**Background**

People in small flats want to keep spare bedding under the bed. We need an upholstered storage bed base without a headboard: a shallow, cloth-covered box whose lid carries a double mattress and lifts from the foot end. It is made to order, about 400 a year in this size.

**Goals**

- One person opens and shuts it with the mattress on, using no more than 150 N by hand.
- The lid stays open by itself, with at least 900 mm clear above the box rim at the foot end. The mattress stays in place.
- The storage is at least 150 mm deep, apart from narrow strips along the sides.
- Air reaches the underside of the mattress.
- It survives daily opening for ten years, about 4,000 cycles.

**Constraints**

- Mattress: 1400 x 1900 mm, up to 200 mm thick, 20 to 30 kg. The lid's face matches it.
- The face that the mattress lies on is at most 330 mm above the room's floor.
- The head end may stand 25 mm from a wall, and nothing may touch that wall as the lid moves.
- Nothing stands out more than 40 mm beyond the mattress on any side when shut.
- Rooms are narrow, so the outside is padded and the corners have a radius of at least 100 mm in plan.
- Shut, the lid carries 2500 N spread over it, and a knee of 1400 N through the mattress at any place.
- The storage floor carries 500 N of bedding, and 800 N from a foot stepping into the box.
- Mass: aim for 60 kg; 70 kg is the limit, since two people carry it upstairs.
- Use: dry bedrooms.
- Works cost: 400 euros at most, including upholstery.

## Design

**Keeping the mattress off the wall**

The 25 mm at the head decides the mechanism. The cheapest lid has a plain hinge on the head rim. With a 200 mm mattress on a lid 54 mm thick, the top corner stands 254 mm above the hinge. At 32 degrees it has moved 254 x sin 32 = 135 mm towards the wall. That loses.

I therefore hang the lid on a four-bar linkage at each side: a short link of 158 mm near the head, and a long one of 338 mm. As the short link swings up through 88 degrees, it carries the lid towards the foot. The mattress's top corner first moves out by about 15 mm, then draws back. Open, the lid stands at 31.8 degrees, and the gap above the rim at the foot is about 980 mm under the pull loops.

Gas struts do the lifting, one each side. Shut, the lines of the two links cross 54 mm beyond the head edge, and the lid starts to turn about that point. Each strut passes 111 mm from it and pushes with about 1560 N, 1.3 times its rating. Two give 2 x 1560 x 0.111 = 346 N·m. The bare lid, 38 kg about 0.95 m away, needs 354. So the hand lifts little more than its share of the mattress: 30 x 9.81 x 1.00 / 1.98 = 149 N at the loops, about 155 N with the remainder.

The rating is a compromise. I estimate that a 30 kg mattress needs 1085 N from each strut to stay up, so 1000 N struts would let it sink. Stronger ones make shutting harder, and with a 20 kg mattress that already takes about 145 N. I choose 1200 N, and 1250 N for mattresses over 25 kg.

On a slope of 31.8 degrees the mattress needs a friction of 0.62 to stay put. The top cloth is a non-slip mesh, but I can't choose the mattress's ticking, so a steel hoop at the head edge backs it up. Without friction, 30 kg pushes with 30 x 9.81 x sin 31.8 = 155 N. Over 80 mm and two legs of 10 mm rod that gives 63 MPa. Their ends are pressed to 4 mm and drilled for the screws, which leaves 13 mm of width. If the foam under the legs gives way, these ends see up to 155 / 2 x 80 x 6 / (13 x 4²) = 179 MPa, against a yield of 235.

**A thin lid that takes a knee**

Height spent on the lid is lost to storage. I use steel tube 30 x 40 x 1.2, standing 40 high: a frame with bent corners and six crossbars at 265 mm pitch. The spread load is easy: 2500 N puts 0.25 N/mm on a bar of 1328 mm, or 31 MPa at a section modulus of 1790 mm³. The knee is harder. On one bar alone, 1400 x 1328 / 4 / 1790 = 260 MPa, above the 235 at which S235 yields. Even a 1.5 mm wall would see about 223 where the hoop's rivet nuts are drilled, which leaves little in hand. I weld a spine down the middle, which shares the knee among several bars; I estimate 135 MPa then. The two bars that take the lift arms get the 1.5 mm wall as well.

The deck is 6 mm plywood over bays of 235 mm clear, at an estimated 28 MPa under the knee. Plywood breaks at 40 to 60. It has 48 vents of 24 mm, set beside the bars where it bends least. Four panels meet on the spine and the middle bars, in two shapes, each used twice by turning it half round. With 5 mm of foam, cloth and liner the lid comes to 54 mm.

**A box with room in it**

The walls are 22 mm plywood, thick enough for pronged M8 nuts at the fittings and for 8 mm dowels in the ends. The corners are veneers glued over a form, with a radius of 128 mm outside the cloth. Foam of 5 mm covers the outside. The rim has none, so the lid gets a hard seat.

For the floor I compare 18 mm plywood on the wall ledges alone, about 29 kg, with 6 mm on five pine bearers, about 14 kg together. Mass decides for the bearers, each with a glide under its middle. They stand at 300 mm pitch. The end bays are the widest, 291 mm clear. A foot of 800 N on a 100 mm patch bends a strip as wide as the span with 48 N·m, which is 28 MPa. Without holes in the floor the shut box would get no air from below, so it has 40 vents of 24 mm, set beside the bearers where it bends least.

The fittings lie against the side walls. Brackets, arms and links are all 4 mm S355, and the cost aim decides this: one sheet thickness, cut by laser, with no stamping dies to pay off over 800 links of a length. The bracket steps 18 mm off the wall, so that the links run behind its lugs and the strut in front. Shut, the strut pushes almost along the long link, which pulls back with about 1630 N. Their lower pivots sit 20 mm apart on one lug, so most of this cancels there and never reaches the wall.

**Making it**

Walls and pine are sawn and drilled. The deck is routed, the floor cut by laser in one piece. Tubes are bent or sawn, welded in a jig and powder-coated before foam and cloth go on. Brackets and arms are bent on a brake, and the bracket's holes are drilled afterwards so that the bends can't shift the pivots. Rivets and strut studs are turned from bar. Covers are cut flat, sewn, stretched and glued. I buy the struts, screws, nuts, dowels, glides and washers.

The box is glued up first, then gets its nuts, foam and velvet, then the floor frame, glides and floor. Each bracket, with links and arm riveted on, is bolted to its wall. The finished lid goes on the arms, is squared in 11 mm holes round M8 bolts, and is shimmed in steps of 0.5 mm until it seats all round. The struts follow with the lid held open, and the hoop comes last.

**What it meets and what it still owes**

The model below still lacks a stay and a catch. They, the open tests, a costing and the buyer's answer on mass hold up its release.

- Mattress face 1400 x 1900 mm: met, apart from the rounded corners.
- Face height 330 mm: met, 294.
- Storage depth 150 mm: met, 170, except in strips 60 mm wide beside the fittings.
- Foot opening 900 mm: met, about 980.
- Stays open: by estimate, with 1250 / 1085 = 1.15 times the force needed at 30 kg; to be tested. Missed if the struts fail: there is no separate stay, so a tired strut must be replaced. Still to be worked out is a stay that locks by itself when the lid is up, carries it and 30 kg with both struts empty, fits beside the links and can be freed by one person.
- Mattress stays in place: 63 MPa in the hoop's legs and up to 179 at their screws, of 235; to be tested.
- Hand force 150 N: by estimate 145 N, before friction; to be tested. At 30 kg, struts of 1200 N would need about 155 N to open, so the order states the mattress's mass, and mattresses over 25 kg get struts of 1250 N. These give 2 x 1.3 x 1250 x 0.111 = 361 N·m: (354 + 294 - 361) / 1.98 = 145 N. That leaves little for friction, and these struts are harder to shut: halfway, those of 1200 N push up with about 425 N at the loops, so these add 425 x 50 / 1200 = 18 N to the 120 N of a mattress of 25 kg. Both are to be tested. At 20 kg it is about 145 N to shut, before friction, so that is to be tested too. Without a mattress, shutting takes about 240 N, and more with the stronger struts: the bed's instructions say to change mattresses with the lid open. With the mattress off a shut lid, only 354 - 346 = 8 N·m keeps it down, and struts of 1250 N raise it by themselves, with 361 - 354 = 7 N·m, so a catch is still to be worked out. It must hold the bare lid down, open from inside too, and keep the hand force within 150 N, of which only 5 N are free.
- Wall gap 25 mm: met, about 15 used.
- Overhang 40 mm: met, 27 at the loops and 10 at the hoop.
- Padded outside, corners of 100 mm: met, 128.
- Spread load of 2500 N: 31 MPa in a bar; to be tested on the whole bed.
- Knee of 1400 N: to be tested.
- Floor, 500 N and 800 N: 28 MPa under the foot; to be tested.
- Air: vents, open foam and a breathable top cloth are there, and the floor has vents for the box below; to be tested in use. Their air comes through the 4 mm gap under the walls, so the test must include a carpet.
- 4,000 cycles: greased pivots on nylon washers; to be tested.
- Mass: missed. It comes to about 82 kg, 12 over the limit. The lid alone is 38 kg of it. I keep its spine, six bars and 6 mm deck for the knee, and the 6 mm floor for the foot. It is carried up in two loads, a lid of 38 kg and a box of 82 - 38 = 44 kg: with the lid propped open, the struts, then the lid, come off for the stairs. I ask the buyer whether 70 kg may be the limit per load.
- Cost: not costed. One sheet thickness, repeated panels, stock sections and bought struts serve it.

design.py (build123d, millimetres) builds the pieces and their assembly, and ends with product, the parts list, where each made piece names the folder of its shop programs. Its other words: bodies: what moves as one, the first standing still; joins: how the copies of a body hold; joints: a tree, each at 0 in the pose drawn; holds_by: the pair that keeps a setting, or hand, or load; stops: copies that meet at the end of a range; loops: pins that close a linkage; order: each copy with the way it comes from, and how far; show: about six seconds of the product at work; carries: the load of its use; yearly: how many are made in a year; spec: the ratings, loads, sizes and flows of such a product. Part 1 of 2:

FILE: design.py
"""Upholstered storage bed base with a gas-strut lift lid."""
import math

from build123d import *


# Box. The head is at +y; an inset is measured inward from the outside of the cloth.
WIDTH, LENGTH, HEIGHT, CORNER_R = 1400, 1900, 240, 128
CLOTH, FOAM, WALL, WALL_R = 1, 5, 22, 2  # the rim is cloth on wood, a hard seat for the lid
CORE = CLOTH + FOAM  # inset of the walls and of the lid frame
INSIDE = CORE + WALL + CLOTH
INNER_X, INNER_Y = WIDTH / 2 - INSIDE, LENGTH / 2 - INSIDE
GLIDE_D, GLIDE_H, GLIDE_X, GLIDE_Y = 18, 4, (-350, 350), (-600, 0, 600)  # under the walls
GLIDE_PILOT, GLIDE_DEPTH, GLIDE_CLEAR, GLIDE_HEAD, GLIDE_SINK = 2, 20, 3.5, 6, 1  # for countersunk screws of 3
WALL_H, WALL_Z = HEIGHT - GLIDE_H - 2 * CLOTH, (HEIGHT + GLIDE_H) / 2
WALL_X, WALL_Y = WIDTH / 2 - CORE - WALL / 2, LENGTH / 2 - CORE - WALL / 2
ARC_X, ARC_Y = WIDTH / 2 - CORNER_R, LENGTH / 2 - CORNER_R  # centre of a corner
GLIDES = [(s * WALL_X, y) for s in (1, -1) for y in GLIDE_Y] + [(x, s * WALL_Y) for s in (1, -1) for x in GLIDE_X]
TAIL = 45  # straight end of a laminated corner
SIDE_L, END_L = 2 * (ARC_Y - TAIL), 2 * (ARC_X - TAIL)
DOWEL_D, DOWEL_L, DOWEL_DEPTH, DOWEL_Z = 8, 40, 22, (-80, 0, 80)
BOX_FOAM_H = WALL_H - 2 * FOAM
BOX_WRAP = 25  # cloth turned under the walls

# Floor: it lies on a batten along each wall and on bearers, each of which stands on a glide at its middle
FLOOR_T, FLOOR_GAP = 6, 2  # stained plywood, one piece from a 3050 x 1525 sheet
TIMBER_T, BATTEN_H, BEARER_H, BEARER_Y = 20, 40, 60, (-600, -300, 0, 300, 600)
FLOOR_Z = GLIDE_H + BEARER_H
FLOOR_VENT_X, FLOOR_VENT_OFF = (-450, -150, 150, 450), 40  # beside the bearers, where the floor bends least
FLOOR_VENTS = [(x, y + s * FLOOR_VENT_OFF) for x in FLOOR_VENT_X for s in (-1, 1) for y in BEARER_Y]
BATTEN_Z, BEARER_Z, BEARER_L = FLOOR_Z - BATTEN_H / 2, FLOOR_Z - BEARER_H / 2, 2 * (INNER_X - TIMBER_T)
BEARER_DOWEL_Z = (BATTEN_Z - BATTEN_H / 4, BATTEN_Z + BATTEN_H / 4)
END_SCREWS = (-450, -150, 150, 450)  # along a batten
SIDE_SCREWS = (-700, *END_SCREWS, 700)
SIDE_HOLES, END_HOLES = ([(at, BATTEN_Z) for at in row] for row in (SIDE_SCREWS, END_SCREWS))
PILOT, SCREW_CLEAR, SCREW_HEAD = 2.8, 4.5, 8  # for countersunk screws of 4

# Lid, with z = 0 at its underside. Six bars divide the frame evenly, and a spine shares a knee's load among them.
LINER_INSET, LID_EDGE_R = 15, 8
LINER_T, TOP_T, TOP_INSET, LID_WRAP = 0.5, 0.5, 8, 28
TUBE_W, TUBE_H, TUBE_R, TUBE_WALL, ARM_BAR_WALL, BAYS = 30, 40, 3, 1.2, 1.5, 7
BUSH_D, BUSH_HOLE = 12, 12.2  # a bush passes through both walls of an arm bar
BUSH_THREAD, BUSH_BORE = (8, 22), (6.8, 26)  # M8 and its tap drill as (diameter, depth)
RAIL, BAR_L = CORE + TUBE_W / 2, WIDTH - 2 * (CORE + TUBE_W)
BAR_PITCH = (LENGTH - 2 * RAIL) / BAYS
MIDDLE_Y, *BAR_Y, RAIL_Y = [(k + 0.5) * BAR_PITCH for k in range(4)]  # BAR_Y: arm bars at the head, crossbars at the foot
SPINE_L = BAR_PITCH - TUBE_W
DECK_T, DECK_SCREW_X, SEAM_Y = 6, (100, 500), 8  # the panels meet on the spine and on the middle bars
TUBE_PILOT, DECK_CLEAR, DECK_HEAD = 2.7, 4, 7  # for countersunk tapping screws ST3.5
DECK_SCREWS = [(x, s * y) for x in DECK_SCREW_X for s in (-1, 1) for y in (MIDDLE_Y - SEAM_Y, MIDDLE_Y + SEAM_Y, *BAR_Y, RAIL_Y)]
VENT_D, VENT_X, VENT_OFF = 24, (150, 300, 450, 600), 45  # beside the bars, where the deck bends least
VENTS = [(x, s * (y + VENT_OFF)) for x in VENT_X for s in (-1, 1) for y in (MIDDLE_Y, *BAR_Y)]
FRAME_Z = LINER_T + CLOTH
DECK_Z = FRAME_Z + TUBE_H
PAD_Z = DECK_Z + DECK_T
LID_H, LID_FOAM_H = PAD_Z + FOAM + TOP_T + CLOTH, TUBE_H + DECK_T - FOAM

# Mattress retainer: a hoop at the head edge; its legs lie under the mattress, and their flat ends are screwed to an arm bar
HOOP_D, HOOP_R, HOOP_X, HOOP_H = 10, 20, 250, 85
HOOP_FLAT, FLAT_W, FLAT_T, FLAT_RUN, HOOP_HOLE = 24, 1.96 * HOOP_D, 0.4 * HOOP_D, 1.2 * HOOP_D, 6.6
RIVET_NUT_D, RIVET_NUT_T, SPACER_D, SPACER_CLEAR = 9, 1.5, 12, 14  # M6
HOOP_AT, HOOP_Y, HOOP_Z = (HOOP_X, BAR_Y[1]), (LENGTH + HOOP_D) / 2, LID_H + HOOP_D / 2
HOOP_LEG = [(HOOP_X, BAR_Y[1] - HOOP_FLAT / 2, HOOP_Z), (HOOP_X, HOOP_Y, HOOP_Z), (HOOP_X, HOOP_Y, LID_H + HOOP_H)]
HOOP_PATH = HOOP_LEG + [(-x, y, z) for x, y, z in reversed(HOOP_LEG)]
SPACER_L = HOOP_Z - FLAT_T / 2 - DECK_Z - RIVET_NUT_T

# Pull loops: doubled webbing that passes under the foot rail, and is squeezed on the rim
LOOP_X, LOOP_W, LOOP_OUT, LOOP_DROP, LOOP_EYE = 230, 30, 26, 62, 22
LOOP_RISE, LOOP_HOLE, EYELET_T = 40, 8, 0.5  # screwed through an eyelet to a rivet nut inside the rail
PLY = CLOTH + 0.05  # from one layer of the strap to the other
RAIL_IN, LOOP_SCREW_Z = CORE + TUBE_W, FRAME_Z + TUBE_H / 2
LOOP_IN = RAIL_IN + RIVET_NUT_T + EYELET_T
LOOP_FACE, LOOP_Z = LOOP_IN + CLOTH + PLY, LINER_T - CLOTH / 2
LOOP_PATH = [  # middle line as (y, z, radius), from the lid's lower foot edge
    (LOOP_IN + CLOTH / 2, LOOP_RISE, 0),
    (LOOP_IN + CLOTH / 2, LOOP_Z, 2),
    (-LOOP_OUT, LOOP_Z, 24),
    (-LOOP_OUT, -LOOP_DROP, 10),
    (LOOP_EYE - LOOP_OUT, -LOOP_DROP, 10),
    (LOOP_EYE - LOOP_OUT, LOOP_Z - PLY, 4),
    (LOOP_FACE - CLOTH / 2, LOOP_Z - PLY, 2 + PLY),
    (LOOP_FACE - CLOTH / 2, LOOP_RISE, 0),
]
LINER_HOLE, LINER_NOTCH = 22, (LOOP_W + 2, LOOP_IN + 3)  # room for shims and loops

# Lift fittings: pivots as (y, z) with the lid shut. Two struts of 1200 N suit a mattress of 20 to 25 kg, and two of 1250 N a heavier one:
# with 20 kg the hand gives about 105 N to open and 145 N to shut, with 30 kg 145 N and 115 N.
SHORT_LOW, SHORT_TOP = (675, 150), (825, 200)
LONG_LOW, LONG_TOP = (225, 155), (560, 200)
STRUT_LOW, STRUT_TOP = (245, 155), (466, 219)
SWING = 88  # of the short link, which opens the lid by 32 degrees
SHORT_L, LONG_L = math.dist(SHORT_LOW, SHORT_TOP), math.dist(LONG_LOW, LONG_TOP)
PLATE, BEND_R, LUG_R, BLEND_R, STRUT_BLEND_R, LINK_W = 4, 8, 15, 6, 10, 24
STRIP_W, STRIP_Z, WALL_BOLT_Y = 36, 125, (160, 610)
STRIP_TOP = STRIP_Z + STRIP_W / 2
STAY_HOLE = (318, STRIP_Z)  # a black screw holds the strip down behind the strut's lug
BOLT_HOLES = [(y, STRIP_Z) for y in WALL_BOLT_Y]
WALL_HOLES = [*BOLT_HOLES, STAY_HOLE]
STEP, STEP_Y = 18, (178, 282, 628)  # steps of 45 degrees make room for the links behind the lugs
ARM_Y, ARM_DEPTH, ARM_FLANGE, ARM_BOLT_IN = (BAR_Y[0] - 25, SHORT_TOP[0] + LUG_R), 40, 42, 26
PLATE_X = INNER_X - STEP  # outer face of the arm's web and of the bracket's lugs
ARM_BOLT_X = PLATE_X - ARM_BOLT_IN
BOLT_CLEAR, T_NUT_D, WASHER_T = 9, 10, 1.6  # for M8 bolts
ARM_HOLE, LID_WASHER_T = 11, 2  # the lid is squared on the box in these holes, under large washers
DECK_HOLES = VENTS + [(x, s * y) for x, y in (HOOP_AT, *[(ARM_BOLT_X, y) for y in BAR_Y]) for s in (-1, 1)]  # room for spacers and the bushes' welds
SHIM_PACK_D = 20  # shims between arm and bar are added or taken out until the lid seats all round

# Rivets and studs: z = 0 is the shoulder that seats on the plate, and the tail points to -z
PIVOT_D, PIVOT_PLAY, SHIM, END_PLAY, HOLE_PLAY = 10, 0.1, 2, 0.6, 0.2
RIVET_D, RIVET_HEAD, RIVET_SET = 8, (16, 2.5), (12, 3)
STUD_TAIL, STUD_SINK, COLLAR_D, COLLAR_L = 10, 13, 16, 8  # set flush, so that the long link passes over it
THREAD_D, THREAD_L, RELIEF_D, RELIEF_L, CHAMFER = 8, 14, 6.2, 2, 1  # M8
EYE_BORE, EYE_D, EYE_W = 10, 18, 10  # standard gas-strut eye for a stud of 10
SHOULDER_L, THREAD_Z = SHIM + PLATE + END_PLAY, COLLAR_L + EYE_W + END_PLAY
RIVET_BODY = [  # (diameter, z)
    (RIVET_D, 0), (PIVOT_D - PIVOT_PLAY, 0), (PIVOT_D - PIVOT_PLAY, SHOULDER_L),
    (RIVET_HEAD[0], SHOULDER_L), (RIVET_HEAD[0], SHOULDER_L + RIVET_HEAD[1]),
]
STUD_BODY = [
    (STUD_TAIL, 0), (COLLAR_D, 0), (COLLAR_D, COLLAR_L), (EYE_BORE - PIVOT_PLAY, COLLAR_L), (EYE_BORE - PIVOT_PLAY, THREAD_Z),
    (RELIEF_D, THREAD_Z), (RELIEF_D, THREAD_Z + RELIEF_L), (THREAD_D, THREAD_Z + RELIEF_L),
    (THREAD_D, THREAD_Z + THREAD_L - CHAMFER), (THREAD_D - 2 * CHAMFER, THREAD_Z + THREAD_L),
]
LINK_X, STRUT_X = PLATE_X + SHIM + (PLATE + END_PLAY) / 2, PLATE_X - PLATE - (COLLAR_L + THREAD_Z) / 2

# Gas strut
STRUT_D, ROD_D, STRUT_BODY, STRUT_NECK = 22, 10, 205, 18
STROKE, GUIDE_L, PISTON_D, PISTON_L = 140, 24, 19, 12  # 7 of the stroke are left with the lid shut


def heading(a, b):
    """Direction from a to b in the side view, in degrees from +y."""
    return math.degrees(math.atan2(b[1] - a[1], b[0] - a[0]))


def reach(a, length, angle):
    return a[0] + length * math.cos(math.radians(angle)), a[1] + length * math.sin(math.radians(angle))


# The four-bar linkage, open
SHORT_OPEN = reach(SHORT_LOW, SHORT_L, heading(SHORT_LOW, SHORT_TOP) + SWING)
DIAGONAL, SPAN = math.dist(LONG_LOW, SHORT_OPEN), math.dist(LONG_TOP, SHORT_TOP)
SPREAD = math.degrees(math.acos((DIAGONAL**2 + LONG_L**2 - SPAN**2) / (2 * DIAGONAL * LONG_L)))
LONG_OPEN = reach(LONG_LOW, LONG_L, heading(LONG_LOW, SHORT_OPEN) + SPREAD)
TILT = heading(LONG_OPEN, SHORT_OPEN)
STRUT_OPEN = reach(SHORT_OPEN, -math.dist(STRUT_TOP, SHORT_TOP), heading(STRUT_TOP, SHORT_TOP) + TILT)
STRUT_L = math.dist(STRUT_LOW, STRUT_OPEN)
TRAVEL = STRUT_L - math.dist(STRUT_LOW, STRUT_TOP)

BOTTOM, TOP = (Align.CENTER, Align.CENTER, Align.MIN), (Align.CENTER, Align.CENTER, Align.MAX)


def outline(inset, mode=Mode.ADD):
    """The bed's plan."""
    return RectangleRounded(WIDTH - 2 * inset, LENGTH - 2 * inset, CORNER_R - inset, mode=mode)


def pad(inset, z0, z1, top_r=0, bottom_r=0):
    """The plan from z0 to z1, with rounded edges."""
    with BuildPart() as block:
        with BuildSketch(Plane.XY.offset(z0)):
            outline(inset)
        extrude(amount=z1 - z0)
        for end, radius in ((-1, top_r), (0, bottom_r)):
            if radius:
                fillet(block.edges().group_by(Axis.Z)[end], radius)
    return block.part


def quarter(inset, width, x0=0, y0=0):
    """A strip round one corner of the plan, from x0 on the end to y0 on the side."""
    with BuildSketch() as strip:
        outline(inset)
        outline(inset + width, Mode.SUBTRACT)
        with Locations((x0, y0)):
            Rectangle(WIDTH, LENGTH, align=Align.MIN, mode=Mode.INTERSECT)
    return strip.sketch


# ---- Box
def wall(length, glides, *drilled):
    """drilled: the cross holes as (places, diameter)."""
    with BuildPart() as board:
        Box(WALL, length, WALL_H)
        fillet(board.edges().filter_by(Axis.Y), WALL_R)
        for end in (-1, 1):
            with Locations(Plane((0, end * length / 2, 0), z_dir=(0, end, 0), x_dir=(0, 0, 1))):
                with Locations([(z, 0) for z in DOWEL_Z]):
                    Hole(DOWEL_D / 2, DOWEL_DEPTH)
        with Locations([Pos(0, y, -WALL_H / 2) * Rot(180, 0, 0) for y in glides]):
            Hole(GLIDE_PILOT / 2, GLIDE_DEPTH)
        for holes, d in drilled:
            with Locations(Plane.YZ.shift_origin((0, 0, -WALL_Z))):
                with Locations(holes):
                    Hole(d / 2)
    return board.part


def make_end_wall():
    return wall(END_L, GLIDE_X, (END_HOLES, PILOT))


def make_side_wall():
    return wall(SIDE_L, GLIDE_Y, (WALL_HOLES, T_NUT_D), (SIDE_HOLES, PILOT))


def make_corner():
    """Veneers glued over a form; the origin is the centre of the curve."""
    radius = WALL_X - ARC_X
    with BuildPart() as corner:
        with BuildLine() as path:
            FilletPolyline((radius, -TAIL), (radius, radius), (-TAIL, radius), radius=radius)
        with BuildSketch(Plane.XZ.offset(TAIL).shift_origin((radius, -TAIL, 0))):
            RectangleRounded(WALL, WALL_H, WALL_R)
        sweep(path=path.line)
        for at, way in (((radius, -TAIL, 0), (0, -1, 0)), ((-TAIL, radius, 0), (-1, 0, 0))):
            with Locations(Plane(at, z_dir=way, x_dir=(0, 0, 1))):
                with Locations([(z, 0) for z in DOWEL_Z]):
                    Hole(DOWEL_D / 2, DOWEL_DEPTH)
    return corner.part


def foam_band(height):
    with BuildPart() as band:
        extrude(quarter(CLOTH, FOAM), height / 2, both=True)
    return band.part


def make_box_foam():
    return foam_band(BOX_FOAM_H)


def padded_walls(grow):
    """Walls and foam, grown all round."""
    with BuildPart() as ring:
        add(pad(CLOTH - grow, GLIDE_H + CLOTH - grow, HEIGHT - CLOTH + grow, FOAM + grow, FOAM + grow))
        add(pad(INSIDE - CLOTH + grow, 0, HEIGHT), mode=Mode.SUBTRACT)
        fillet(ring.faces().sort_by(Axis.Z)[-1].inner_wires()[0].edges(), WALL_R + grow)
    return ring.part


def make_box_cover():
    """Velvet over outside, rim and inside, turned under the walls."""
    with BuildPart() as cover:
        add(padded_walls(CLOTH))
        add(padded_walls(0), mode=Mode.SUBTRACT)
        with BuildSketch():
            outline(BOX_WRAP)
            outline(INSIDE - CLOTH, Mode.SUBTRACT)
        extrude(amount=GLIDE_H + CLOTH, mode=Mode.SUBTRACT)
        for plane, span, holes, d in ((Plane.YZ, WALL_X, WALL_HOLES, BOLT_CLEAR), (Plane.YZ, WALL_X, SIDE_HOLES, SCREW_CLEAR), (Plane.XZ, WALL_Y, END_HOLES, SCREW_CLEAR)):
            with Locations(plane):
                with Locations(holes):
                    Cylinder(d / 2, 2 * span, mode=Mode.SUBTRACT)
        with Locations([(*at, GLIDE_H) for at in GLIDES]):
            Cylinder(GLIDE_CLEAR / 2, CLOTH, align=BOTTOM, mode=Mode.SUBTRACT)
    return cover.part


def batten(length, screws, bearers=()):
    """+x is the face toward the inside of the box."""
    with BuildPart() as ledge:
        Box(TIMBER_T, length, BATTEN_H)
        with Locations(Plane.YZ.offset(TIMBER_T / 2)):
            with Locations([(y, 0) for y in screws]):
                CounterSinkHole(SCREW_CLEAR / 2, SCREW_HEAD / 2, counter_sink_angle=90)
            for y in bearers:
                with Locations([(y, z - BATTEN_Z) for z in BEARER_DOWEL_Z]):
                    Hole(DOWEL_D / 2)
    return ledge.part


def make_batten():
    return batten(2 * ARC_Y, SIDE_SCREWS, BEARER_Y)


def make_end_batten():
    return batten(2 * ARC_X, END_SCREWS)


def make_bearer():
    with BuildPart() as bearer:
        Box(BEARER_L, TIMBER_T, BEARER_H)
        with Locations([on_side(s, BEARER_L / 2, (0, z - BEARER_Z)) for s in (-1, 1) for z in BEARER_DOWEL_Z]):
            Hole(DOWEL_D / 2, DOWEL_DEPTH)
        with Locations(Pos(0, 0, -BEARER_H / 2) * Rot(180, 0, 0)):
            Hole(GLIDE_PILOT / 2, GLIDE_DEPTH)
    return bearer.part


def make_floor():
    with BuildPart() as floor:
        add(pad(INSIDE + FLOOR_GAP, 0, FLOOR_T))
        with Locations(FLOOR_VENTS):
            Hole(VENT_D / 2)
    return floor.part


# ---- Lid
def tube_section(thickness):
    with BuildSketch() as section:
        RectangleRounded(TUBE_W, TUBE_H, TUBE_R)
        RectangleRounded(TUBE_W - 2 * thickness, TUBE_H - 2 * thickness, TUBE_R - thickness, mode=Mode.SUBTRACT)
    return section.sketch


def make_frame_half():
    """One end rail and half of each side rail."""
    x, y = WIDTH / 2 - RAIL, RAIL_Y
    with BuildPart() as half:
        with BuildLine() as path:
            FilletPolyline((x, 0), (x, y), (-x, y), (-x, 0), radius=CORNER_R - RAIL)
        with BuildSketch(Plane.XZ.shift_origin((x, 0, 0))):
            add(tube_section(TUBE_WALL))
        sweep(path=path.line)
        with Locations([(s * at, y, TUBE_H / 2) for s in (-1, 1) for at in DECK_SCREW_X]):
            Hole(TUBE_PILOT / 2, TUBE_H / 2)
        with Locations(Plane.XZ.offset(TUBE_W / 2 - y)):
            with Locations((-LOOP_X, 0), (LOOP_X, 0)):
                Hole(RIVET_NUT_D / 2, TUBE_W / 2)
    return half.part


def bar(rows, thickness=TUBE_WALL):
    with BuildPart() as tube:
        with BuildSketch(Plane.YZ):
            add(tube_section(thickness))
        extrude(amount=BAR_L / 2, both=True)
        with Locations([(s * x, y, TUBE_H / 2) for s in (-1, 1) for x in DECK_SCREW_X for y in rows]):
            Hole(TUBE_PILOT / 2, TUBE_H / 2)
    return tube.part


def make_middle_bar():
    return bar((-SEAM_Y, SEAM_Y))


def make_crossbar():
    return bar((0,))


def make_arm_bar():
    with BuildPart() as tube:
        add(bar((0,), ARM_BAR_WALL))
        with Locations([(s * ARM_BOLT_X, 0) for s in (-1, 1)]):
            Hole(BUSH_HOLE / 2)
        with Locations([(s * HOOP_X, 0, TUBE_H / 2) for s in (-1, 1)]):
            Hole(RIVET_NUT_D / 2, TUBE_H / 2)
    return tube.part


def make_spine():
    """The length of it between two bars."""
    with BuildPart() as tube:
        with BuildSketch(Plane.XZ):
            add(tube_section(TUBE_WALL))
        extrude(amount=SPINE_L / 2, both=True)
    return tube.part


def make_bush():
    """z = 0 is the face that the arm is bolted to."""
    with BuildPart() as bush:
        Cylinder(BUSH_D / 2, TUBE_H, align=BOTTOM)
        for d, depth in (BUSH_THREAD, BUSH_BORE):
            Hole(d / 2, depth)
    return bush.part


def deck_face(side):
    """The right half of the deck, on the foot side (-1) or the head side (1) of its seam."""
    with BuildSketch() as face:
        outline(CORE)
        with Locations((0, MIDDLE_Y)):
            Rectangle(WIDTH, LENGTH, align=(Align.MIN, Align.MIN if side > 0 else Align.MAX), mode=Mode.INTERSECT)
        with Locations(DECK_HOLES):
            Circle(VENT_D / 2, mode=Mode.SUBTRACT)
    return face.sketch


def deck(side):
    with BuildPart() as panel:
        extrude(deck_face(side), DECK_T)
        with Locations([(x, y, DECK_T) for x, y in DECK_SCREWS]):
            CounterSinkHole(DECK_CLEAR / 2, DECK_HEAD / 2, counter_sink_angle=90)
    return panel.part


def make_deck():
    return deck(-1)


def make_short_deck():
    return deck(1)


def make_lid_edge_foam():
    return foam_band(LID_FOAM_H)


def make_lid_foam():
    """A quarter of the padding."""
    with BuildPart() as foam:
        with BuildSketch():
            outline(CORE)
            Rectangle(WIDTH, LENGTH, align=Align.MIN, mode=Mode.INTERSECT)
            with Locations(HOOP_AT):
                Circle(SPACER_CLEAR / 2, mode=Mode.SUBTRACT)
        extrude(amount=FOAM / 2, both=True)
    return foam.part


def top_face():
    with BuildSketch() as face:
        outline(TOP_INSET)
        with Locations([(s * HOOP_X, BAR_Y[1]) for s in (-1, 1)]):
            Circle(SPACER_CLEAR / 2, mode=Mode.SUBTRACT)
    return face.sketch


def make_top_cloth():
    with BuildPart() as cloth:
        extrude(top_face(), TOP_T)
    return cloth.part

def make_retainer():
    start, *corners, end = [Vector(p) for p in HOOP_PATH]
    pressed = Vector(0, HOOP_FLAT + FLAT_RUN, 0)
    with BuildPart() as hoop:
        with BuildLine() as path:
            FilletPolyline(start + pressed, *corners, end + pressed, radius=HOOP_R)
        with BuildSketch(Plane.XZ.offset(-start.Y - pressed.Y).shift_origin(start + pressed)):
            Circle(HOOP_D / 2)
        sweep(path=path.line)
        for tip in (start, end):
            across = Plane(tip, x_dir=(1, 0, 0), z_dir=(0, 1, 0))
            with BuildSketch(across):
                SlotOverall(FLAT_W, FLAT_T)
            extrude(amount=HOOP_FLAT)
            with BuildSketch(across.offset(HOOP_FLAT)):
                SlotOverall(FLAT_W, FLAT_T)
            with BuildSketch(across.offset(pressed.Y)):
                Circle(HOOP_D / 2)
            loft()
            with Locations((tip.X, BAR_Y[1], HOOP_Z)):
                Hole(HOOP_HOLE / 2)
    return hoop.part


def padded_lid(grow):
    """Frame, deck, foam and top cloth, grown all round."""
    return pad(CLOTH - grow, FRAME_Z - grow, LID_H - CLOTH + grow, LID_EDGE_R - CLOTH + grow, FOAM + grow)


def make_border():
    """Velvet band round the lid: sewn to the top cloth, turned under the frame."""
    with BuildPart() as border:
        add(padded_lid(CLOTH))
        add(padded_lid(0), mode=Mode.SUBTRACT)
        add(pad(LID_WRAP, 0, LID_H), mode=Mode.SUBTRACT)
    return border.part


def liner_face():
    with BuildSketch() as face:
        outline(LINER_INSET)
        with Locations([(s * ARM_BOLT_X, y) for s in (-1, 1) for y in BAR_Y]):
            Circle(LINER_HOLE / 2, mode=Mode.SUBTRACT)
        with Locations([(s * LOOP_X, -LENGTH / 2) for s in (-1, 1)]):
            Rectangle(LINER_NOTCH[0], 2 * LINER_NOTCH[1], mode=Mode.SUBTRACT)
    return face.sketch


def make_liner():
    with BuildPart() as liner:
        extrude(liner_face(), LINER_T)
    return liner.part

def make_loop():
    with BuildPart() as loop:
        with BuildSketch(Plane.YZ):
            with BuildLine():
                FilletPolyline([p[:2] for p in LOOP_PATH], radius=[p[2] for p in LOOP_PATH[1:-1]])
            trace(line_width=CLOTH)
        extrude(amount=LOOP_W / 2, both=True)
        with Locations(Plane.ZX.offset(LOOP_FACE)):
            with Locations((LOOP_SCREW_Z, 0)):
                Hole(LOOP_HOLE / 2, 3 * CLOTH)
    return loop.part


# ---- Lift fittings; side is 1 on the right and -1 on the left
def bracket_face(grow=0):
    """Side view of the wall bracket; each step moves what follows it by grow, which gives the blank."""
    def at(y, z):
        return y + grow * sum(y > step for step in STEP_Y), z

    foot, head = at(WALL_BOLT_Y[0], STRIP_Z), at(SHORT_LOW[0], STRIP_Z)
    with BuildSketch() as face:
        SlotCenterPoint(((foot[0] + head[0]) / 2, STRIP_Z), foot, STRIP_W)
        for pivot in (LONG_LOW, STRUT_LOW, SHORT_LOW):
            y, z = at(*pivot)
            SlotCenterPoint((y, (z + STRIP_Z) / 2), (y, z), STRIP_W)
        Polygon(at(*LONG_LOW), at(LONG_LOW[0], STRIP_Z), at(STRUT_LOW[0], STRIP_Z), at(*STRUT_LOW), align=None)
        SlotCenterPoint((Vector(at(*LONG_LOW)) + Vector(at(*STRUT_LOW))) / 2, at(*STRUT_LOW), STRIP_W)
        _, *roots = face.vertices().filter_by_position(Axis.Y, STRIP_TOP - 0.01, STRIP_TOP + 0.01).sort_by(Axis.X)
        for root, radius in zip(roots, (BLEND_R, STRUT_BLEND_R, BLEND_R)):  # the widest blend is under the strut
            fillet(face.vertices().sort_by_distance(root)[0], radius)
    return face.sketch


def bracket(side):
    """x = 0 is the face that lies on the wall."""
    low, high = -side * PLATE / 2, -side * (PLATE / 2 + STEP)
    path = [(low, WALL_BOLT_Y[0] - STRIP_W)]
    for y, (a, b) in zip(STEP_Y, ((low, high), (high, low), (low, high))):
        path += [(a, y), (b, y + STEP)]
    with BuildPart() as strip:
        with BuildSketch():
            with BuildLine():
                FilletPolyline(*path, (high, SHORT_LOW[0] + STRIP_W), radius=BEND_R + PLATE / 2)
            trace(line_width=PLATE)
        extrude(amount=HEIGHT)
        with BuildSketch(Plane.YZ):
            add(bracket_face())
        extrude(amount=2 * STEP, both=True, mode=Mode.INTERSECT)
        for holes, d in ((WALL_HOLES, BOLT_CLEAR), ((LONG_LOW, SHORT_LOW), RIVET_D + HOLE_PLAY)):
            with Locations([on_side(side, 0, hole) for hole in holes]):
                Hole(d / 2)
        with Locations(Plane((-side * STEP, *STRUT_LOW), z_dir=(side, 0, 0))):
            CounterSinkHole((STUD_TAIL + HOLE_PLAY) / 2, STUD_SINK / 2, PLATE, 90)
    return strip.part


def make_right_bracket():
    return bracket(1)


def make_left_bracket():
    return bracket(-1)


def arm_face(top=HEIGHT):
    """Side view of the lid arm, up to the height top."""
    with BuildSketch() as face:
        with Locations((ARM_Y[0], HEIGHT - ARM_DEPTH)):
            Rectangle(ARM_Y[1] - ARM_Y[0], top - HEIGHT + ARM_DEPTH, align=Align.MIN)
        fillet(face.vertices().group_by(Axis.Y)[0].sort_by(Axis.X)[0], LUG_R)
        with Locations(LONG_TOP, SHORT_TOP):
            Circle(LUG_R)
        fillet([v for v in face.vertices() if abs(v.Y - LONG_TOP[1]) < 0.01 and STRUT_TOP[0] < v.X < SHORT_TOP[0]], BLEND_R)
        with Locations(LONG_TOP, SHORT_TOP):
            Circle((RIVET_D + HOLE_PLAY) / 2, mode=Mode.SUBTRACT)
    return face.sketch


def arm(side):
    """x = 0 is the outer face of the web."""
    with BuildPart() as angle:
        with BuildSketch(Plane.XZ.offset(-ARM_Y[1])):
            with BuildLine():
                x, z = -side * PLATE / 2, HEIGHT - PLATE / 2
                FilletPolyline((x, HEIGHT - 2 * ARM_DEPTH), (x, z), (-side * ARM_FLANGE, z), radius=BEND_R + PLATE / 2)
            trace(line_width=PLATE)
        extrude(amount=ARM_Y[1] - ARM_Y[0])
        with BuildSketch(Plane.YZ):
            add(arm_face())
        extrude(amount=ARM_FLANGE, both=True, mode=Mode.INTERSECT)
        fillet(angle.edges().filter_by(Axis.Z).group_by(Axis.X)[0 if side > 0 else -1], BLEND_R)
        with Locations([(-side * ARM_BOLT_IN, y, HEIGHT) for y in BAR_Y]):
            Hole(ARM_HOLE / 2, PLATE)
        with Locations(Plane((0, *STRUT_TOP), z_dir=(side, 0, 0))):
            CounterSinkHole((STUD_TAIL + HOLE_PLAY) / 2, STUD_SINK / 2, PLATE, 90)
    return angle.part


def make_right_arm():
    return arm(1)


def make_left_arm():
    return arm(-1)


def link_face(length, bore):
    with BuildSketch() as face:
        Rectangle(length, LINK_W, align=(Align.MIN, Align.CENTER))
        with Locations((0, 0), (length, 0)):
            Circle(LUG_R)
        fillet([v for v in face.vertices() if abs(abs(v.Y) - LINK_W / 2) < 0.01], LUG_R)
        with Locations((0, 0), (length, 0)):
            Circle(bore / 2, mode=Mode.SUBTRACT)
    return face.sketch


def link(length):
    with BuildPart() as flat:
        extrude(link_face(length, PIVOT_D), PLATE / 2, both=True)
    return flat.part


def make_short_link():
    return link(SHORT_L)


def make_long_link():
    return link(LONG_L)


def turned(profile):
    """A round piece from its half section, (diameter, z) from end to end."""
    with BuildPart() as piece:
        with BuildSketch(Plane.XZ):
            with BuildLine():
                Polyline((0, profile[0][1]), *[(d / 2, z) for d, z in profile], (0, profile[-1][1]), close=True)
            make_face()
        revolve(axis=Axis.Z)
    return piece.part


def make_rivet():
    d, h = RIVET_SET
    return turned([(d - h, -PLATE - h), (d, -PLATE - h / 2), (d, -PLATE), (RIVET_D, -PLATE), *RIVET_BODY])


def make_stud():
    return turned([(STUD_SINK, -PLATE), (STUD_TAIL, (STUD_SINK - STUD_TAIL) / 2 - PLATE), *STUD_BODY])


# ---- Bought parts
def strut_eye():
    with BuildPart() as eye:
        Cylinder(EYE_D / 2, EYE_W)
        Hole(EYE_BORE / 2)
    return eye.part


def make_strut_tube():
    with BuildPart() as tube:
        with Locations(Plane.YZ.offset(EYE_BORE / 2 + 1)):
            Cylinder(EYE_W / 2 - 1, STRUT_NECK, align=BOTTOM)
        with Locations(Plane.YZ.offset(STRUT_NECK)):
            Cylinder(STRUT_D / 2, STRUT_BODY - STRUT_NECK, align=BOTTOM)
        fillet([e for e in tube.edges().filter_by(GeomType.CIRCLE) if e.radius > EYE_D / 2], 3)
        with Locations(Plane.YZ.offset(STRUT_BODY - GUIDE_L)):
            Cylinder(PISTON_D / 2 + PIVOT_PLAY, STROKE + PISTON_L, align=TOP, mode=Mode.SUBTRACT)
            Cylinder((ROD_D + PIVOT_PLAY) / 2, GUIDE_L, align=BOTTOM, mode=Mode.SUBTRACT)
        add(strut_eye())
    return tube.part


def make_strut_rod():
    """Drawn fully out, with the piston against the guide."""
    length = STRUT_L - STRUT_BODY + GUIDE_L
    with BuildPart() as rod:
        with Locations(Plane.YZ.offset(-length)):
            Cylinder(PISTON_D / 2, PISTON_L, align=TOP)
            Cylinder(ROD_D / 2, length - STRUT_NECK, align=BOTTOM)
            Cylinder(EYE_W / 2 - 1, length - EYE_BORE / 2 - 1, align=BOTTOM)
        add(strut_eye())
    return rod.part


def make_glide():
    with BuildPart() as glide:
        Cylinder(GLIDE_D / 2, GLIDE_H, align=BOTTOM)
        chamfer(glide.edges().sort_by(Axis.Z)[0], 1)
        with Locations(Pos(0, 0, GLIDE_SINK) * Rot(180, 0, 0)):
            CounterSinkHole(GLIDE_CLEAR / 2, GLIDE_HEAD / 2, counter_sink_angle=90)
    return glide.part


def sleeve(bore, *steps):
    """Coaxial cylinders (diameter, z0, z1) with a hole through them."""
    with BuildPart() as piece:
        for d, z0, z1 in steps:
            with Locations((0, 0, z0)):
                Cylinder(d / 2, z1 - z0, align=BOTTOM)
        Hole(bore / 2)
    return piece.part


def hexagon(flats, height, d, length=0):
    """A bolt, or without a length a nylon-insert nut."""
    with BuildPart() as piece:
        with BuildSketch():
            RegularPolygon(flats / 2, 6, major_radius=False)
        extrude(amount=height)
        if length:
            Cylinder(d / 2, length, align=TOP)
        else:
            with Locations((0, 0, height)):
                Cone(0.47 * flats, 0.4 * flats, 0.3 * d, align=BOTTOM)
            Hole(d / 2)
    return piece.part


def screw(d, length, *head):
    """A pointed screw; the head is (diameter, z) points."""
    return turned([(0.1 * d, -length), (d, d - length), *head])


def on_side(side, x, point, way=1):
    """At a point of the side view, with z pointing outward (way 1) or inward (-1)."""
    return Pos(side * x, *point) * Rot(0, 90 * side * way, 0)


def between(side, x, a, b):
    """At a, with x pointing to b and z across the bed."""
    return Pos(side * x, *a) * Rot(heading(a, b), 0, 0) * Plane.YZ.location


if __name__ == "__main__":
    SIDES = (1, -1)
    QUADRANTS = ((1, 1), (-1, 1), (-1, -1), (1, -1))
    QUARTERS = (Rot(0, 0, 0), Rot(0, 180, 0), Rot(0, 0, 180), Rot(180, 0, 0))
    HALVES = (Rot(0, 0, 0), Rot(0, 0, 180))
    lifted = Pos(0, *SHORT_OPEN) * Rot(TILT, 0, 0) * Pos(0, -SHORT_TOP[0], -SHORT_TOP[1])
    lid = lifted * Pos(0, 0, HEIGHT)
    frame = lid * Pos(0, 0, FRAME_Z + TUBE_H / 2)
    pivots = [on_side(s, PLATE_X, p) for s in SIDES for p in (SHORT_LOW, LONG_LOW, SHORT_OPEN, LONG_OPEN)]
    studs = [on_side(s, PLATE_X - PLATE, p, -1) for s in SIDES for p in (STRUT_LOW, STRUT_OPEN)]
    wall_bolts = [on_side(s, INNER_X - PLATE - WASHER_T, p, -1) for s in SIDES for p in BOLT_HOLES]
    arm_holes = [lid * Pos(s * ARM_BOLT_X, y, 0) for s in SIDES for y in BAR_Y]
    arm_bolts = [at * Pos(0, 0, -PLATE - LID_WASHER_T) * Rot(180, 0, 0) for at in arm_holes]
    loops = [lid * Pos(s * LOOP_X, -LENGTH / 2, 0) for s in SIDES]
    loop_nuts = [at * Pos(0, RAIL_IN, LOOP_SCREW_Z) * Rot(-90, 0, 0) for at in loops]
    loop_faces = [at * Pos(0, 0, LOOP_FACE - RAIL_IN) for at in loop_nuts]
    hoop_nuts = [lid * Pos(s * HOOP_X, BAR_Y[1], DECK_Z) for s in SIDES]
    battens = [turn * Pos(-INNER_X, 0, BATTEN_Z) for turn in HALVES[::-1]]
    end_battens = [turn * Rot(0, 0, -90) * Pos(-INNER_Y, 0, BATTEN_Z) for turn in HALVES]
    batten_screws = [at * Pos(TIMBER_T, y, 0) * Rot(0, 90, 0) for row, places in ((SIDE_SCREWS, battens), (END_SCREWS, end_battens)) for at in places for y in row]
    glides = [Pos(x, y, 0) for x, y in GLIDES + [(0, y) for y in BEARER_Y]]

    side_wall, end_wall, corner, box_foam = make_side_wall(), make_end_wall(), make_corner(), make_box_foam()
    side_batten, end_batten, bearer = make_batten(), make_end_batten(), make_bearer()
    frame_half, middle_bar, crossbar, arm_bar, spine = make_frame_half(), make_middle_bar(), make_crossbar(), make_arm_bar(), make_spine()
    long_deck, short_deck, lid_foam, edge_foam = make_deck(), make_short_deck(), make_lid_foam(), make_lid_edge_foam()
    bush, loop, rivet, stud = make_bush(), make_loop(), make_rivet(), make_stud()
    short_link, long_link, strut_tube, strut_rod = make_short_link(), make_long_link(), make_strut_tube(), make_strut_rod()
    dowel = turned([(DOWEL_D - 0.05, z) for z in (-DOWEL_L / 2, DOWEL_L / 2)])
    glide, glide_screw = make_glide(), screw(3, 20, (3, -1.5), (GLIDE_HEAD, 0))
    t_nut, lid_washer = sleeve(8, (22, 0, 1.5), (T_NUT_D, -17, 0)), sleeve(8.4, (24, -LID_WASHER_T, 0))
    washer, loop_washer = sleeve(8.4, (16, 0, WASHER_T)), sleeve(6.4, (18, 0, WASHER_T))
    shim, shim_pack = sleeve(10.5, (20, 0, SHIM)), sleeve(8.4, (SHIM_PACK_D, 0, FRAME_Z))
    rivet_nut, spacer = sleeve(6, (13, 0, RIVET_NUT_T), (RIVET_NUT_D, -12, 0)), sleeve(6.4, (SPACER_D, 0, SPACER_L))
    eyelet = sleeve(6.4, (14, RIVET_NUT_T, LOOP_IN - RAIL_IN), (LOOP_HOLE, RIVET_NUT_T, LOOP_FACE - RAIL_IN))
    bolt, nut = hexagon(13, 5.3, 8, 25), hexagon(13, 6.8, THREAD_D)
    wood_screw, deck_screw = screw(4, 40, (4, -2), (SCREW_HEAD, 0)), screw(3.5, 16, (3.5, -1.75), (DECK_HEAD, 0))
    stay_screw = turned([(8, -25), (8, 0), (14, 0), (14, 0.7), (12.7, 1.8), (5.7, 4.4)])
    loop_screw, hoop_screw = (turned([(6, -length), (6, 0), (10.5, 0), (10.5, 0.5), (9.5, 1.3), (4.2, 3.3)]) for length in (20, 30))

    assembly = Compound(children=[
        *[Pos(s * WALL_X, 0, WALL_Z) * side_wall for s in SIDES],  # Side wall
        *[Pos(0, s * WALL_Y, WALL_Z) * Rot(0, 0, 90) * end_wall for s in SIDES],  # End wall
        *[Pos(i * ARC_X, j * ARC_Y, WALL_Z) * Rot(0, 0, 90 * k) * corner for k, (i, j) in enumerate(QUADRANTS)],  # Corner
        *[Pos(i * END_L / 2, j * WALL_Y, WALL_Z + z) * Rot(0, 90, 0) * dowel for i, j in QUADRANTS for z in DOWEL_Z],  # Dowel
        *[Pos(i * WALL_X, j * SIDE_L / 2, WALL_Z + z) * Rot(90, 0, 0) * dowel for i, j in QUADRANTS for z in DOWEL_Z],  # Dowel
        *[on_side(s, WALL_X + WALL / 2, p) * t_nut for s in SIDES for p in WALL_HOLES],  # T-nut
        *[Pos(0, 0, WALL_Z) * turn * box_foam for turn in QUARTERS],  # Box foam
        Pos(0, 0, 0) * make_box_cover(),  # Box cover-1
        *[at * Pos(TIMBER_T / 2, 0, 0) * side_batten for at in battens],  # Batten
        *[at * Pos(TIMBER_T / 2, 0, 0) * end_batten for at in end_battens],  # End batten
        *[at * wood_screw for at in batten_screws],  # Wood screw
        *[Pos(0, y, BEARER_Z) * bearer for y in BEARER_Y],  # Bearer
        *[on_side(s, BEARER_L / 2, (y, z)) * dowel for s in SIDES for y in BEARER_Y for z in BEARER_DOWEL_Z],  # Dowel
        *[at * glide for at in glides],  # Glide
        *[at * Pos(0, 0, GLIDE_SINK) * Rot(180, 0, 0) * glide_screw for at in glides],  # Glide screw
        Pos(0, 0, FLOOR_Z) * make_floor(),  # Floor-1
        Pos(INNER_X, 0, 0) * make_right_bracket(),  # Right bracket-1
        Pos(-INNER_X, 0, 0) * make_left_bracket(),  # Left bracket-1
        lifted * Pos(PLATE_X, 0, 0) * make_right_arm(),  # Right arm-1
        lifted * Pos(-PLATE_X, 0, 0) * make_left_arm(),  # Left arm-1
        *[between(s, LINK_X, SHORT_LOW, SHORT_OPEN) * short_link for s in SIDES],  # Short link
        *[between(s, LINK_X, LONG_LOW, LONG_OPEN) * long_link for s in SIDES],  # Long link
        *[at * rivet for at in pivots],  # Rivet
        *[at * shim for at in pivots],  # Link washer
        *[at * stud for at in studs],  # Stud
        *[at * Pos(0, 0, THREAD_Z) * washer for at in studs],  # Strut washer
        *[at * Pos(0, 0, THREAD_Z + WASHER_T) * nut for at in studs],  # Strut nut
        *[between(s, STRUT_X, STRUT_LOW, STRUT_OPEN) * strut_tube for s in SIDES],  # Strut tube
        *[between(s, STRUT_X, STRUT_LOW, STRUT_OPEN) * Pos(STRUT_L, 0, 0) * strut_rod for s in SIDES],  # Strut rod
        *[at * bolt for at in wall_bolts + arm_bolts],  # Bolt
        *[at * Pos(0, 0, -WASHER_T) * washer for at in wall_bolts],  # Washer
        *[at * lid_washer for at in arm_bolts],  # Lid washer
        *[at * shim_pack for at in arm_holes],  # Shim pack
        *[on_side(s, INNER_X - PLATE, STAY_HOLE, -1) * stay_screw for s in SIDES],  # Bracket screw
        *[frame * turn * frame_half for turn in HALVES],  # Frame half
        *[frame * Pos(0, s * MIDDLE_Y, 0) * middle_bar for s in SIDES],  # Middle bar
        *[frame * Pos(0, y, 0) * arm_bar for y in BAR_Y],  # Arm bar

        *[frame * Pos(0, -y, 0) * crossbar for y in BAR_Y],  # Crossbar
        *[frame * Pos(0, (BAYS // 2 - k) * BAR_PITCH, 0) * spine for k in range(BAYS)],  # Spine
        *[at * Pos(0, 0, FRAME_Z) * bush for at in arm_holes],  # Bush
        *[lid * Pos(0, 0, DECK_Z) * turn * long_deck for turn in HALVES],  # Deck
        *[lid * Pos(0, 0, DECK_Z) * turn * short_deck for turn in HALVES],  # Short deck
        *[lid * turn * Pos(x, y, PAD_Z) * deck_screw for turn in HALVES for x, y in DECK_SCREWS],  # Deck screw
        *[lid * Pos(0, 0, PAD_Z - LID_FOAM_H / 2) * turn * edge_foam for turn in QUARTERS],  # Lid edge foam
        *[lid * Pos(0, 0, PAD_Z + FOAM / 2) * turn * lid_foam for turn in QUARTERS],  # Lid foam
        lid * Pos(0, 0, PAD_Z + FOAM) * make_top_cloth(),  # Top cloth-1
        lid * make_border(),  # Border-1
        lid * make_liner(),  # Liner-1
        lid * make_retainer(),  # Retainer-1
        *[at * loop for at in loops],  # Loop
        *[at * rivet_nut for at in loop_nuts + hoop_nuts],  # Rivet nut
        *[at * Pos(0, 0, RIVET_NUT_T) * spacer for at in hoop_nuts],  # Spacer
        *[at * Pos(0, 0, RIVET_NUT_T + SPACER_L + FLAT_T) * hoop_screw for at in hoop_nuts],  # Retainer screw
        *[at * eyelet for at in loop_nuts],  # Eyelet
        *[at * loop_washer for at in loop_faces],  # Loop washer
        *[at * Pos(0, 0, WASHER_T) * loop_screw for at in loop_faces],  # Loop screw
    ])


def copies(name, *numbers):
    return [f"{name}-{n}" for n in numbers]


def run(name, last, first=1):
    return copies(name, *range(first, last + 1))


def put(names, way=None, travel=60):
    return {"put": names, "from": way, "travel": travel} if way else {"put": names}


def under_lid(names, way):
    """In from the foot end, between box and lid, and then onto its place."""
    return {"put": names, "path": [way * 60, [0, -2000, 600]]}


def made(name, material, finish, **more):
    return {name: {"folder": name.lower().replace(" ", "_"), "material": material, "finish": finish, **more}}

def thread(d, pitch, z0, z1, male=False):
    return [{"male": male, "d": d, "pitch": pitch, "from": [0, 0, z0], "to": [0, 0, z1]}]


X, Y, Z = Vector(1, 0, 0), Vector(0, 1, 0), Vector(0, 0, 1)
LID_UP, LID_HEAD = Z.rotate(Axis.X, TILT), Y.rotate(Axis.X, TILT)
VELVET, BLACK = "#1f6650 fabric", "black paint"
STEEL, FITTING_STEEL, PIN_STEEL = "mild steel S235", "structural steel S355", "bolt steel 23MnB4"
STRUT = f"gas strut 1200 N, {STRUT_D}/{ROD_D}, {STRUT_L:.0f} long, stroke {STROKE}, eye ends"  # 1250 N for a mattress over 25 kg
HANDS = (("Right", 1, 0), ("Left", -1, 1))
BARS = [*copies("Arm bar", 2, 1), *run("Middle bar", 2), *run("Crossbar", 2)]  # from head to foot
DECKS = ["Short deck-1", "Deck-2", "Short deck-2", "Deck-1"]  # by quadrant
FLOOR_FRAME = [*run("Batten", 2), *run("End batten", 2), *run("Bearer", 5)]


def on_lid(x, y, z):
    """Where a point of the lid lies when it is open."""
    return Vector(x, *SHORT_OPEN) + LID_HEAD * (y - SHORT_TOP[0]) + LID_UP * (z + HEIGHT - SHORT_TOP[1])


def walls(k):
    """The two walls that corner k joins."""
    return f"End wall-{1 + (k > 2)}", f"Side wall-{1 + (k in (2, 3))}"


def dowels(k, side=False):
    """The three dowels of corner k, into its end wall or its side wall."""
    return run("Dowel", 3 * k + 12 * side, 3 * k + 12 * side - 2)


def end_group(name, wall_copy, right, left, inward):
    return {"group": name, "steps": [
        put([wall_copy]), put(dowels(right), X), put(dowels(left), -X), put([f"Corner-{right}"], X), put([f"Corner-{left}"], -X),
        put(dowels(right, True) + dowels(left, True), inward)]}


def fitting_steps(hand, s, n):
    out = X * s
    return [
        {"group": f"{hand} arm", "steps": [put([f"{hand} arm-1"]), put([f"Stud-{2 * n + 2}"], -out)]},
        {"group": f"{hand} fitting", "steps": [
            put([f"{hand} bracket-1"]), put([f"Stud-{2 * n + 1}"], -out), put(run("Link washer", 4 * n + 2, 4 * n + 1), out),
            put([f"Short link-{n + 1}", f"Long link-{n + 1}"], out), put(run("Rivet", 4 * n + 2, 4 * n + 1), out),
            put(run("Link washer", 4 * n + 4, 4 * n + 3), -out), put([f"@{hand} arm"], -out), put(run("Rivet", 4 * n + 4, 4 * n + 3), out)]},
        put([f"@{hand} fitting"], -out, 100), *[under_lid(run(name, 2 * n + 2, 2 * n + 1), -out) for name in ("Washer", "Bolt")],
        under_lid([f"Bracket screw-{n + 1}"], -out)]


def strut_steps(hand, s, n):
    strut, ends = [f"Strut tube-{n + 1}", f"Strut rod-{n + 1}"], (2 * n + 1, 2 * n + 2)
    return [under_lid(names, -X * s) for names in (strut, copies("Strut washer", *ends), copies("Strut nut", *ends))]


def hinge(name, on, moves, x, point, **more):
    return {"name": name, "type": "hinge", "on": on, "moves": moves, "at": [x, *point], "axis": X, **more}


def pin(a, b, x, point):
    return {"between": [a, b], "at": [x, *point], "axis": X}


DIAGONALS = [Vector(i, j, 0).normalized() for i, j in ((1, 1), (-1, 1), (-1, -1), (1, -1))]
STRUT_WAY = (Vector(0, *STRUT_OPEN) - Vector(0, *STRUT_LOW)).normalized()

product = {
    "name": "Upholstered storage bed base with gas-strut lift lid, 140 x 190",
    "yearly": 400,
    "pieces": {
        **made("Side wall", "plywood", "plywood"), **made("End wall", "plywood", "plywood"), **made("Corner", "plywood", "plywood"),
        **made("Batten", "pine", "pine"), **made("End batten", "pine", "pine"), **made("Bearer", "pine", "pine"),
        **made("Deck", "plywood", "plywood"), **made("Short deck", "plywood", "plywood"),
        **made("Floor", "plywood", "cherry"),  # bought with a stained and lacquered face
        **made("Box foam", "foam", "white foam"), **made("Lid edge foam", "foam", "white foam"), **made("Lid foam", "foam", "white foam"),
        **made("Box cover", "fabric", VELVET), **made("Border", "fabric", VELVET),  # knit velvet: four bands are sewn to a sleeve and stretched on; no seams drawn
        **made("Top cloth", "fabric", VELVET),  # breathable non-slip mesh, with a friction of 0.8 or more on ticking
        **made("Loop", "fabric", VELVET),  # polyester webbing, cut hot so that it can't fray
        **made("Liner", "fabric", "#141414 fabric"),
        **made("Frame half", STEEL, BLACK), **made("Middle bar", STEEL, BLACK), **made("Crossbar", STEEL, BLACK), **made("Arm bar", STEEL, BLACK),
        **made("Spine", STEEL, BLACK), **made("Retainer", STEEL, BLACK),
        **made("Bush", STEEL, BLACK, threads=thread(BUSH_THREAD[0], 1.25, 0, BUSH_THREAD[1])),
        # The pivots of the fittings are greased
        **made("Right bracket", FITTING_STEEL, BLACK), **made("Right arm", FITTING_STEEL, BLACK), **made("Short link", FITTING_STEEL, BLACK),
        **made("Left bracket", FITTING_STEEL, BLACK), **made("Left arm", FITTING_STEEL, BLACK), **made("Long link", FITTING_STEEL, BLACK),
        **made("Rivet", PIN_STEEL, "blackened steel", set=True),
        **made("Stud", PIN_STEEL, "zinc steel", set=True, threads=thread(THREAD_D, 1.25, THREAD_Z + RELIEF_L, THREAD_Z + THREAD_L, True)),
        "Strut tube": {"bought": STRUT, "material": "steel", "finish": BLACK, "grams": 190},
        "Strut rod": {"bought": STRUT, "material": "steel", "finish": "chrome", "grams": 130},
        "Dowel": {"bought": "fluted beech dowel 8 x 40", "material": "beech", "finish": "beech"},
        "T-nut": {"bought": "pronged T-nut M8 x 17", "material": "steel", "finish": "zinc steel", "threads": thread(8, 1.25, 1.5, -17)},
        "Deck screw": {"bought": "countersunk tapping screw ISO 7050 ST3.5 x 16", "material": "steel", "finish": "zinc steel", "threads": thread(3.5, -1.3, -2, -16, True)},
        "Glide": {"bought": f"screw-on furniture glide {GLIDE_D} x {GLIDE_H}", "material": "PA6", "finish": "black plastic"}, "Glide screw": {"bought": "WOOD 3x20"},
        "Rivet nut": {"bought": "knurled blind rivet nut M6", "material": "steel", "finish": "zinc steel", "threads": thread(6, 1, RIVET_NUT_T, -12)},
        "Spacer": {"bought": f"spacer sleeve 6.4 x {SPACER_D} x {SPACER_L:g}", "material": "steel", "finish": "zinc steel"},
        "Eyelet": {"bought": f"eyelet for a hole of {LOOP_HOLE}", "material": "steel", "finish": "zinc steel"},
        "Shim pack": {"bought": f"three shim washers 8.4 x {SHIM_PACK_D} x 0.5", "material": "steel", "finish": "blackened steel"},
        "Loop washer": {"bought": "large washer ISO 7093 M6", "material": "steel", "finish": "zinc steel"},
        "Lid washer": {"bought": "large washer ISO 7093 M8", "material": "steel", "finish": "zinc steel"},
        "Loop screw": {"bought": "ISO7380 M6x20"}, "Retainer screw": {"bought": "ISO7380 M6x30"}, "Wood screw": {"bought": "WOOD 4x40"},
        "Bolt": {"bought": "ISO4017 M8x25"}, "Bracket screw": {"bought": "ISO7380 M8x25", "finish": "blackened steel"},  # with a locking patch
        "Washer": {"bought": "ISO7089 M8"}, "Link washer": {"bought": "NYLON M10", "finish": "black plastic"},
        "Strut washer": {"bought": "ISO7089 M8"}, "Strut nut": {"bought": "ISO7040 M8"},
    },
    "bodies": {
        "box": ["Side wall-1"],
        "lid": [*run("Frame half", 2), *BARS, *run("Spine", BAYS), *run("Bush", 4), *DECKS, *run("Deck screw", 40),
                *run("Lid edge foam", 4), *run("Lid foam", 4), "Top cloth-1", "Border-1", "Liner-1", *run("Shim pack", 4),
                "Retainer-1", *run("Spacer", 2), *run("Retainer screw", 2), *run("Rivet nut", 4),
                *run("Loop", 2), *run("Eyelet", 2), *run("Loop washer", 2), *run("Loop screw", 2),
                "Right arm-1", "Left arm-1", *run("Bolt", 8, 5), *run("Lid washer", 4), *copies("Rivet", 3, 4, 7, 8), *copies("Link washer", 3, 4, 7, 8),
                *copies("Stud", 2, 4), *copies("Strut washer", 2, 4), *copies("Strut nut", 2, 4)],
        **{f"{hand} {name}".lower(): [f"{name}-{n + 1}"] for hand, s, n in HANDS for name in ("Short link", "Long link", "Strut tube", "Strut rod")},
    },
    "joins": [
        *[[d, other, "glue"] for k in range(1, 5) for side in (0, 1) for d in dowels(k, side) for other in (f"Corner-{k}", walls(k)[side])],
        *[[f"Corner-{k}", other, "glue"] for k in range(1, 5) for other in walls(k)],
        *[[f"Box foam-{k}", other, "glue"] for k in range(1, 5) for other in (f"Corner-{k}", *walls(k))],
        *[[f"T-nut-{k}", f"Side wall-{1 + (k > 3)}", "press"] for k in range(1, 7)],  # four prongs are driven into the wood
        *[["Box cover-1", other, "glue"] for other in run("Side wall", 2) + run("End wall", 2)],  # and stapled underneath
        *[[f"Dowel-{25 + k}", other, "glue"] for k in range(20) for other in (f"Batten-{1 + k // 10}", f"Bearer-{1 + k // 2 % 5}")],
        *[["Floor-1", other, "rests"] for other in FLOOR_FRAME],
        ["Frame half-1", "Frame half-2", "weld"],  # MIG, as are the bars and the spine
        *[[name, f"Frame half-{1 + k // 3}", "weld"] for k, name in enumerate(BARS)],
        *[[f"Spine-{k + 1}", other, "weld"] for k in range(BAYS) for other in ["Frame half-1", *BARS, "Frame half-2"][k:k + 2]],
        *[[f"Bush-{k}", f"Arm bar-{2 - k % 2}", "weld"] for k in range(1, 5)],  # TIG, to both walls, and dressed flush underneath
        *[[f"Lid edge foam-{k}", f"Frame half-{1 + (k > 2)}", "glue"] for k in range(1, 5)],
        *[[name, f"Frame half-{1 + k // 2}", "glue"] for k, name in enumerate(DECKS)],  # an elastic bead on the tubes, beside the screws
        *[[f"Lid foam-{k + 1}", other, "glue"] for k, name in enumerate(DECKS) for other in (name, "Top cloth-1")],
        *[["Border-1", other, "glue"] for other in run("Frame half", 2)],
        ["Border-1", "Top cloth-1", "sew"], ["Liner-1", "Border-1", "glue"],
        *[[f"Rivet nut-{k}", "Frame half-2" if k < 3 else "Arm bar-2", "crimp"] for k in range(1, 5)],  # drawn without their bulge
        *[[f"Eyelet-{k}", f"Loop-{k}", "crimp"] for k in (1, 2)],  # drawn without its rolled lip
        *[[f"Rivet-{4 * n + k}", f"{hand} {'arm' if k > 2 else 'bracket'}-1", "stake"] for hand, s, n in HANDS for k in range(1, 5)],
        *[[f"Stud-{2 * n + k}", f"{hand} {plate}-1", "stake"] for hand, s, n in HANDS for k, plate in ((1, "bracket"), (2, "arm"))],
    ],
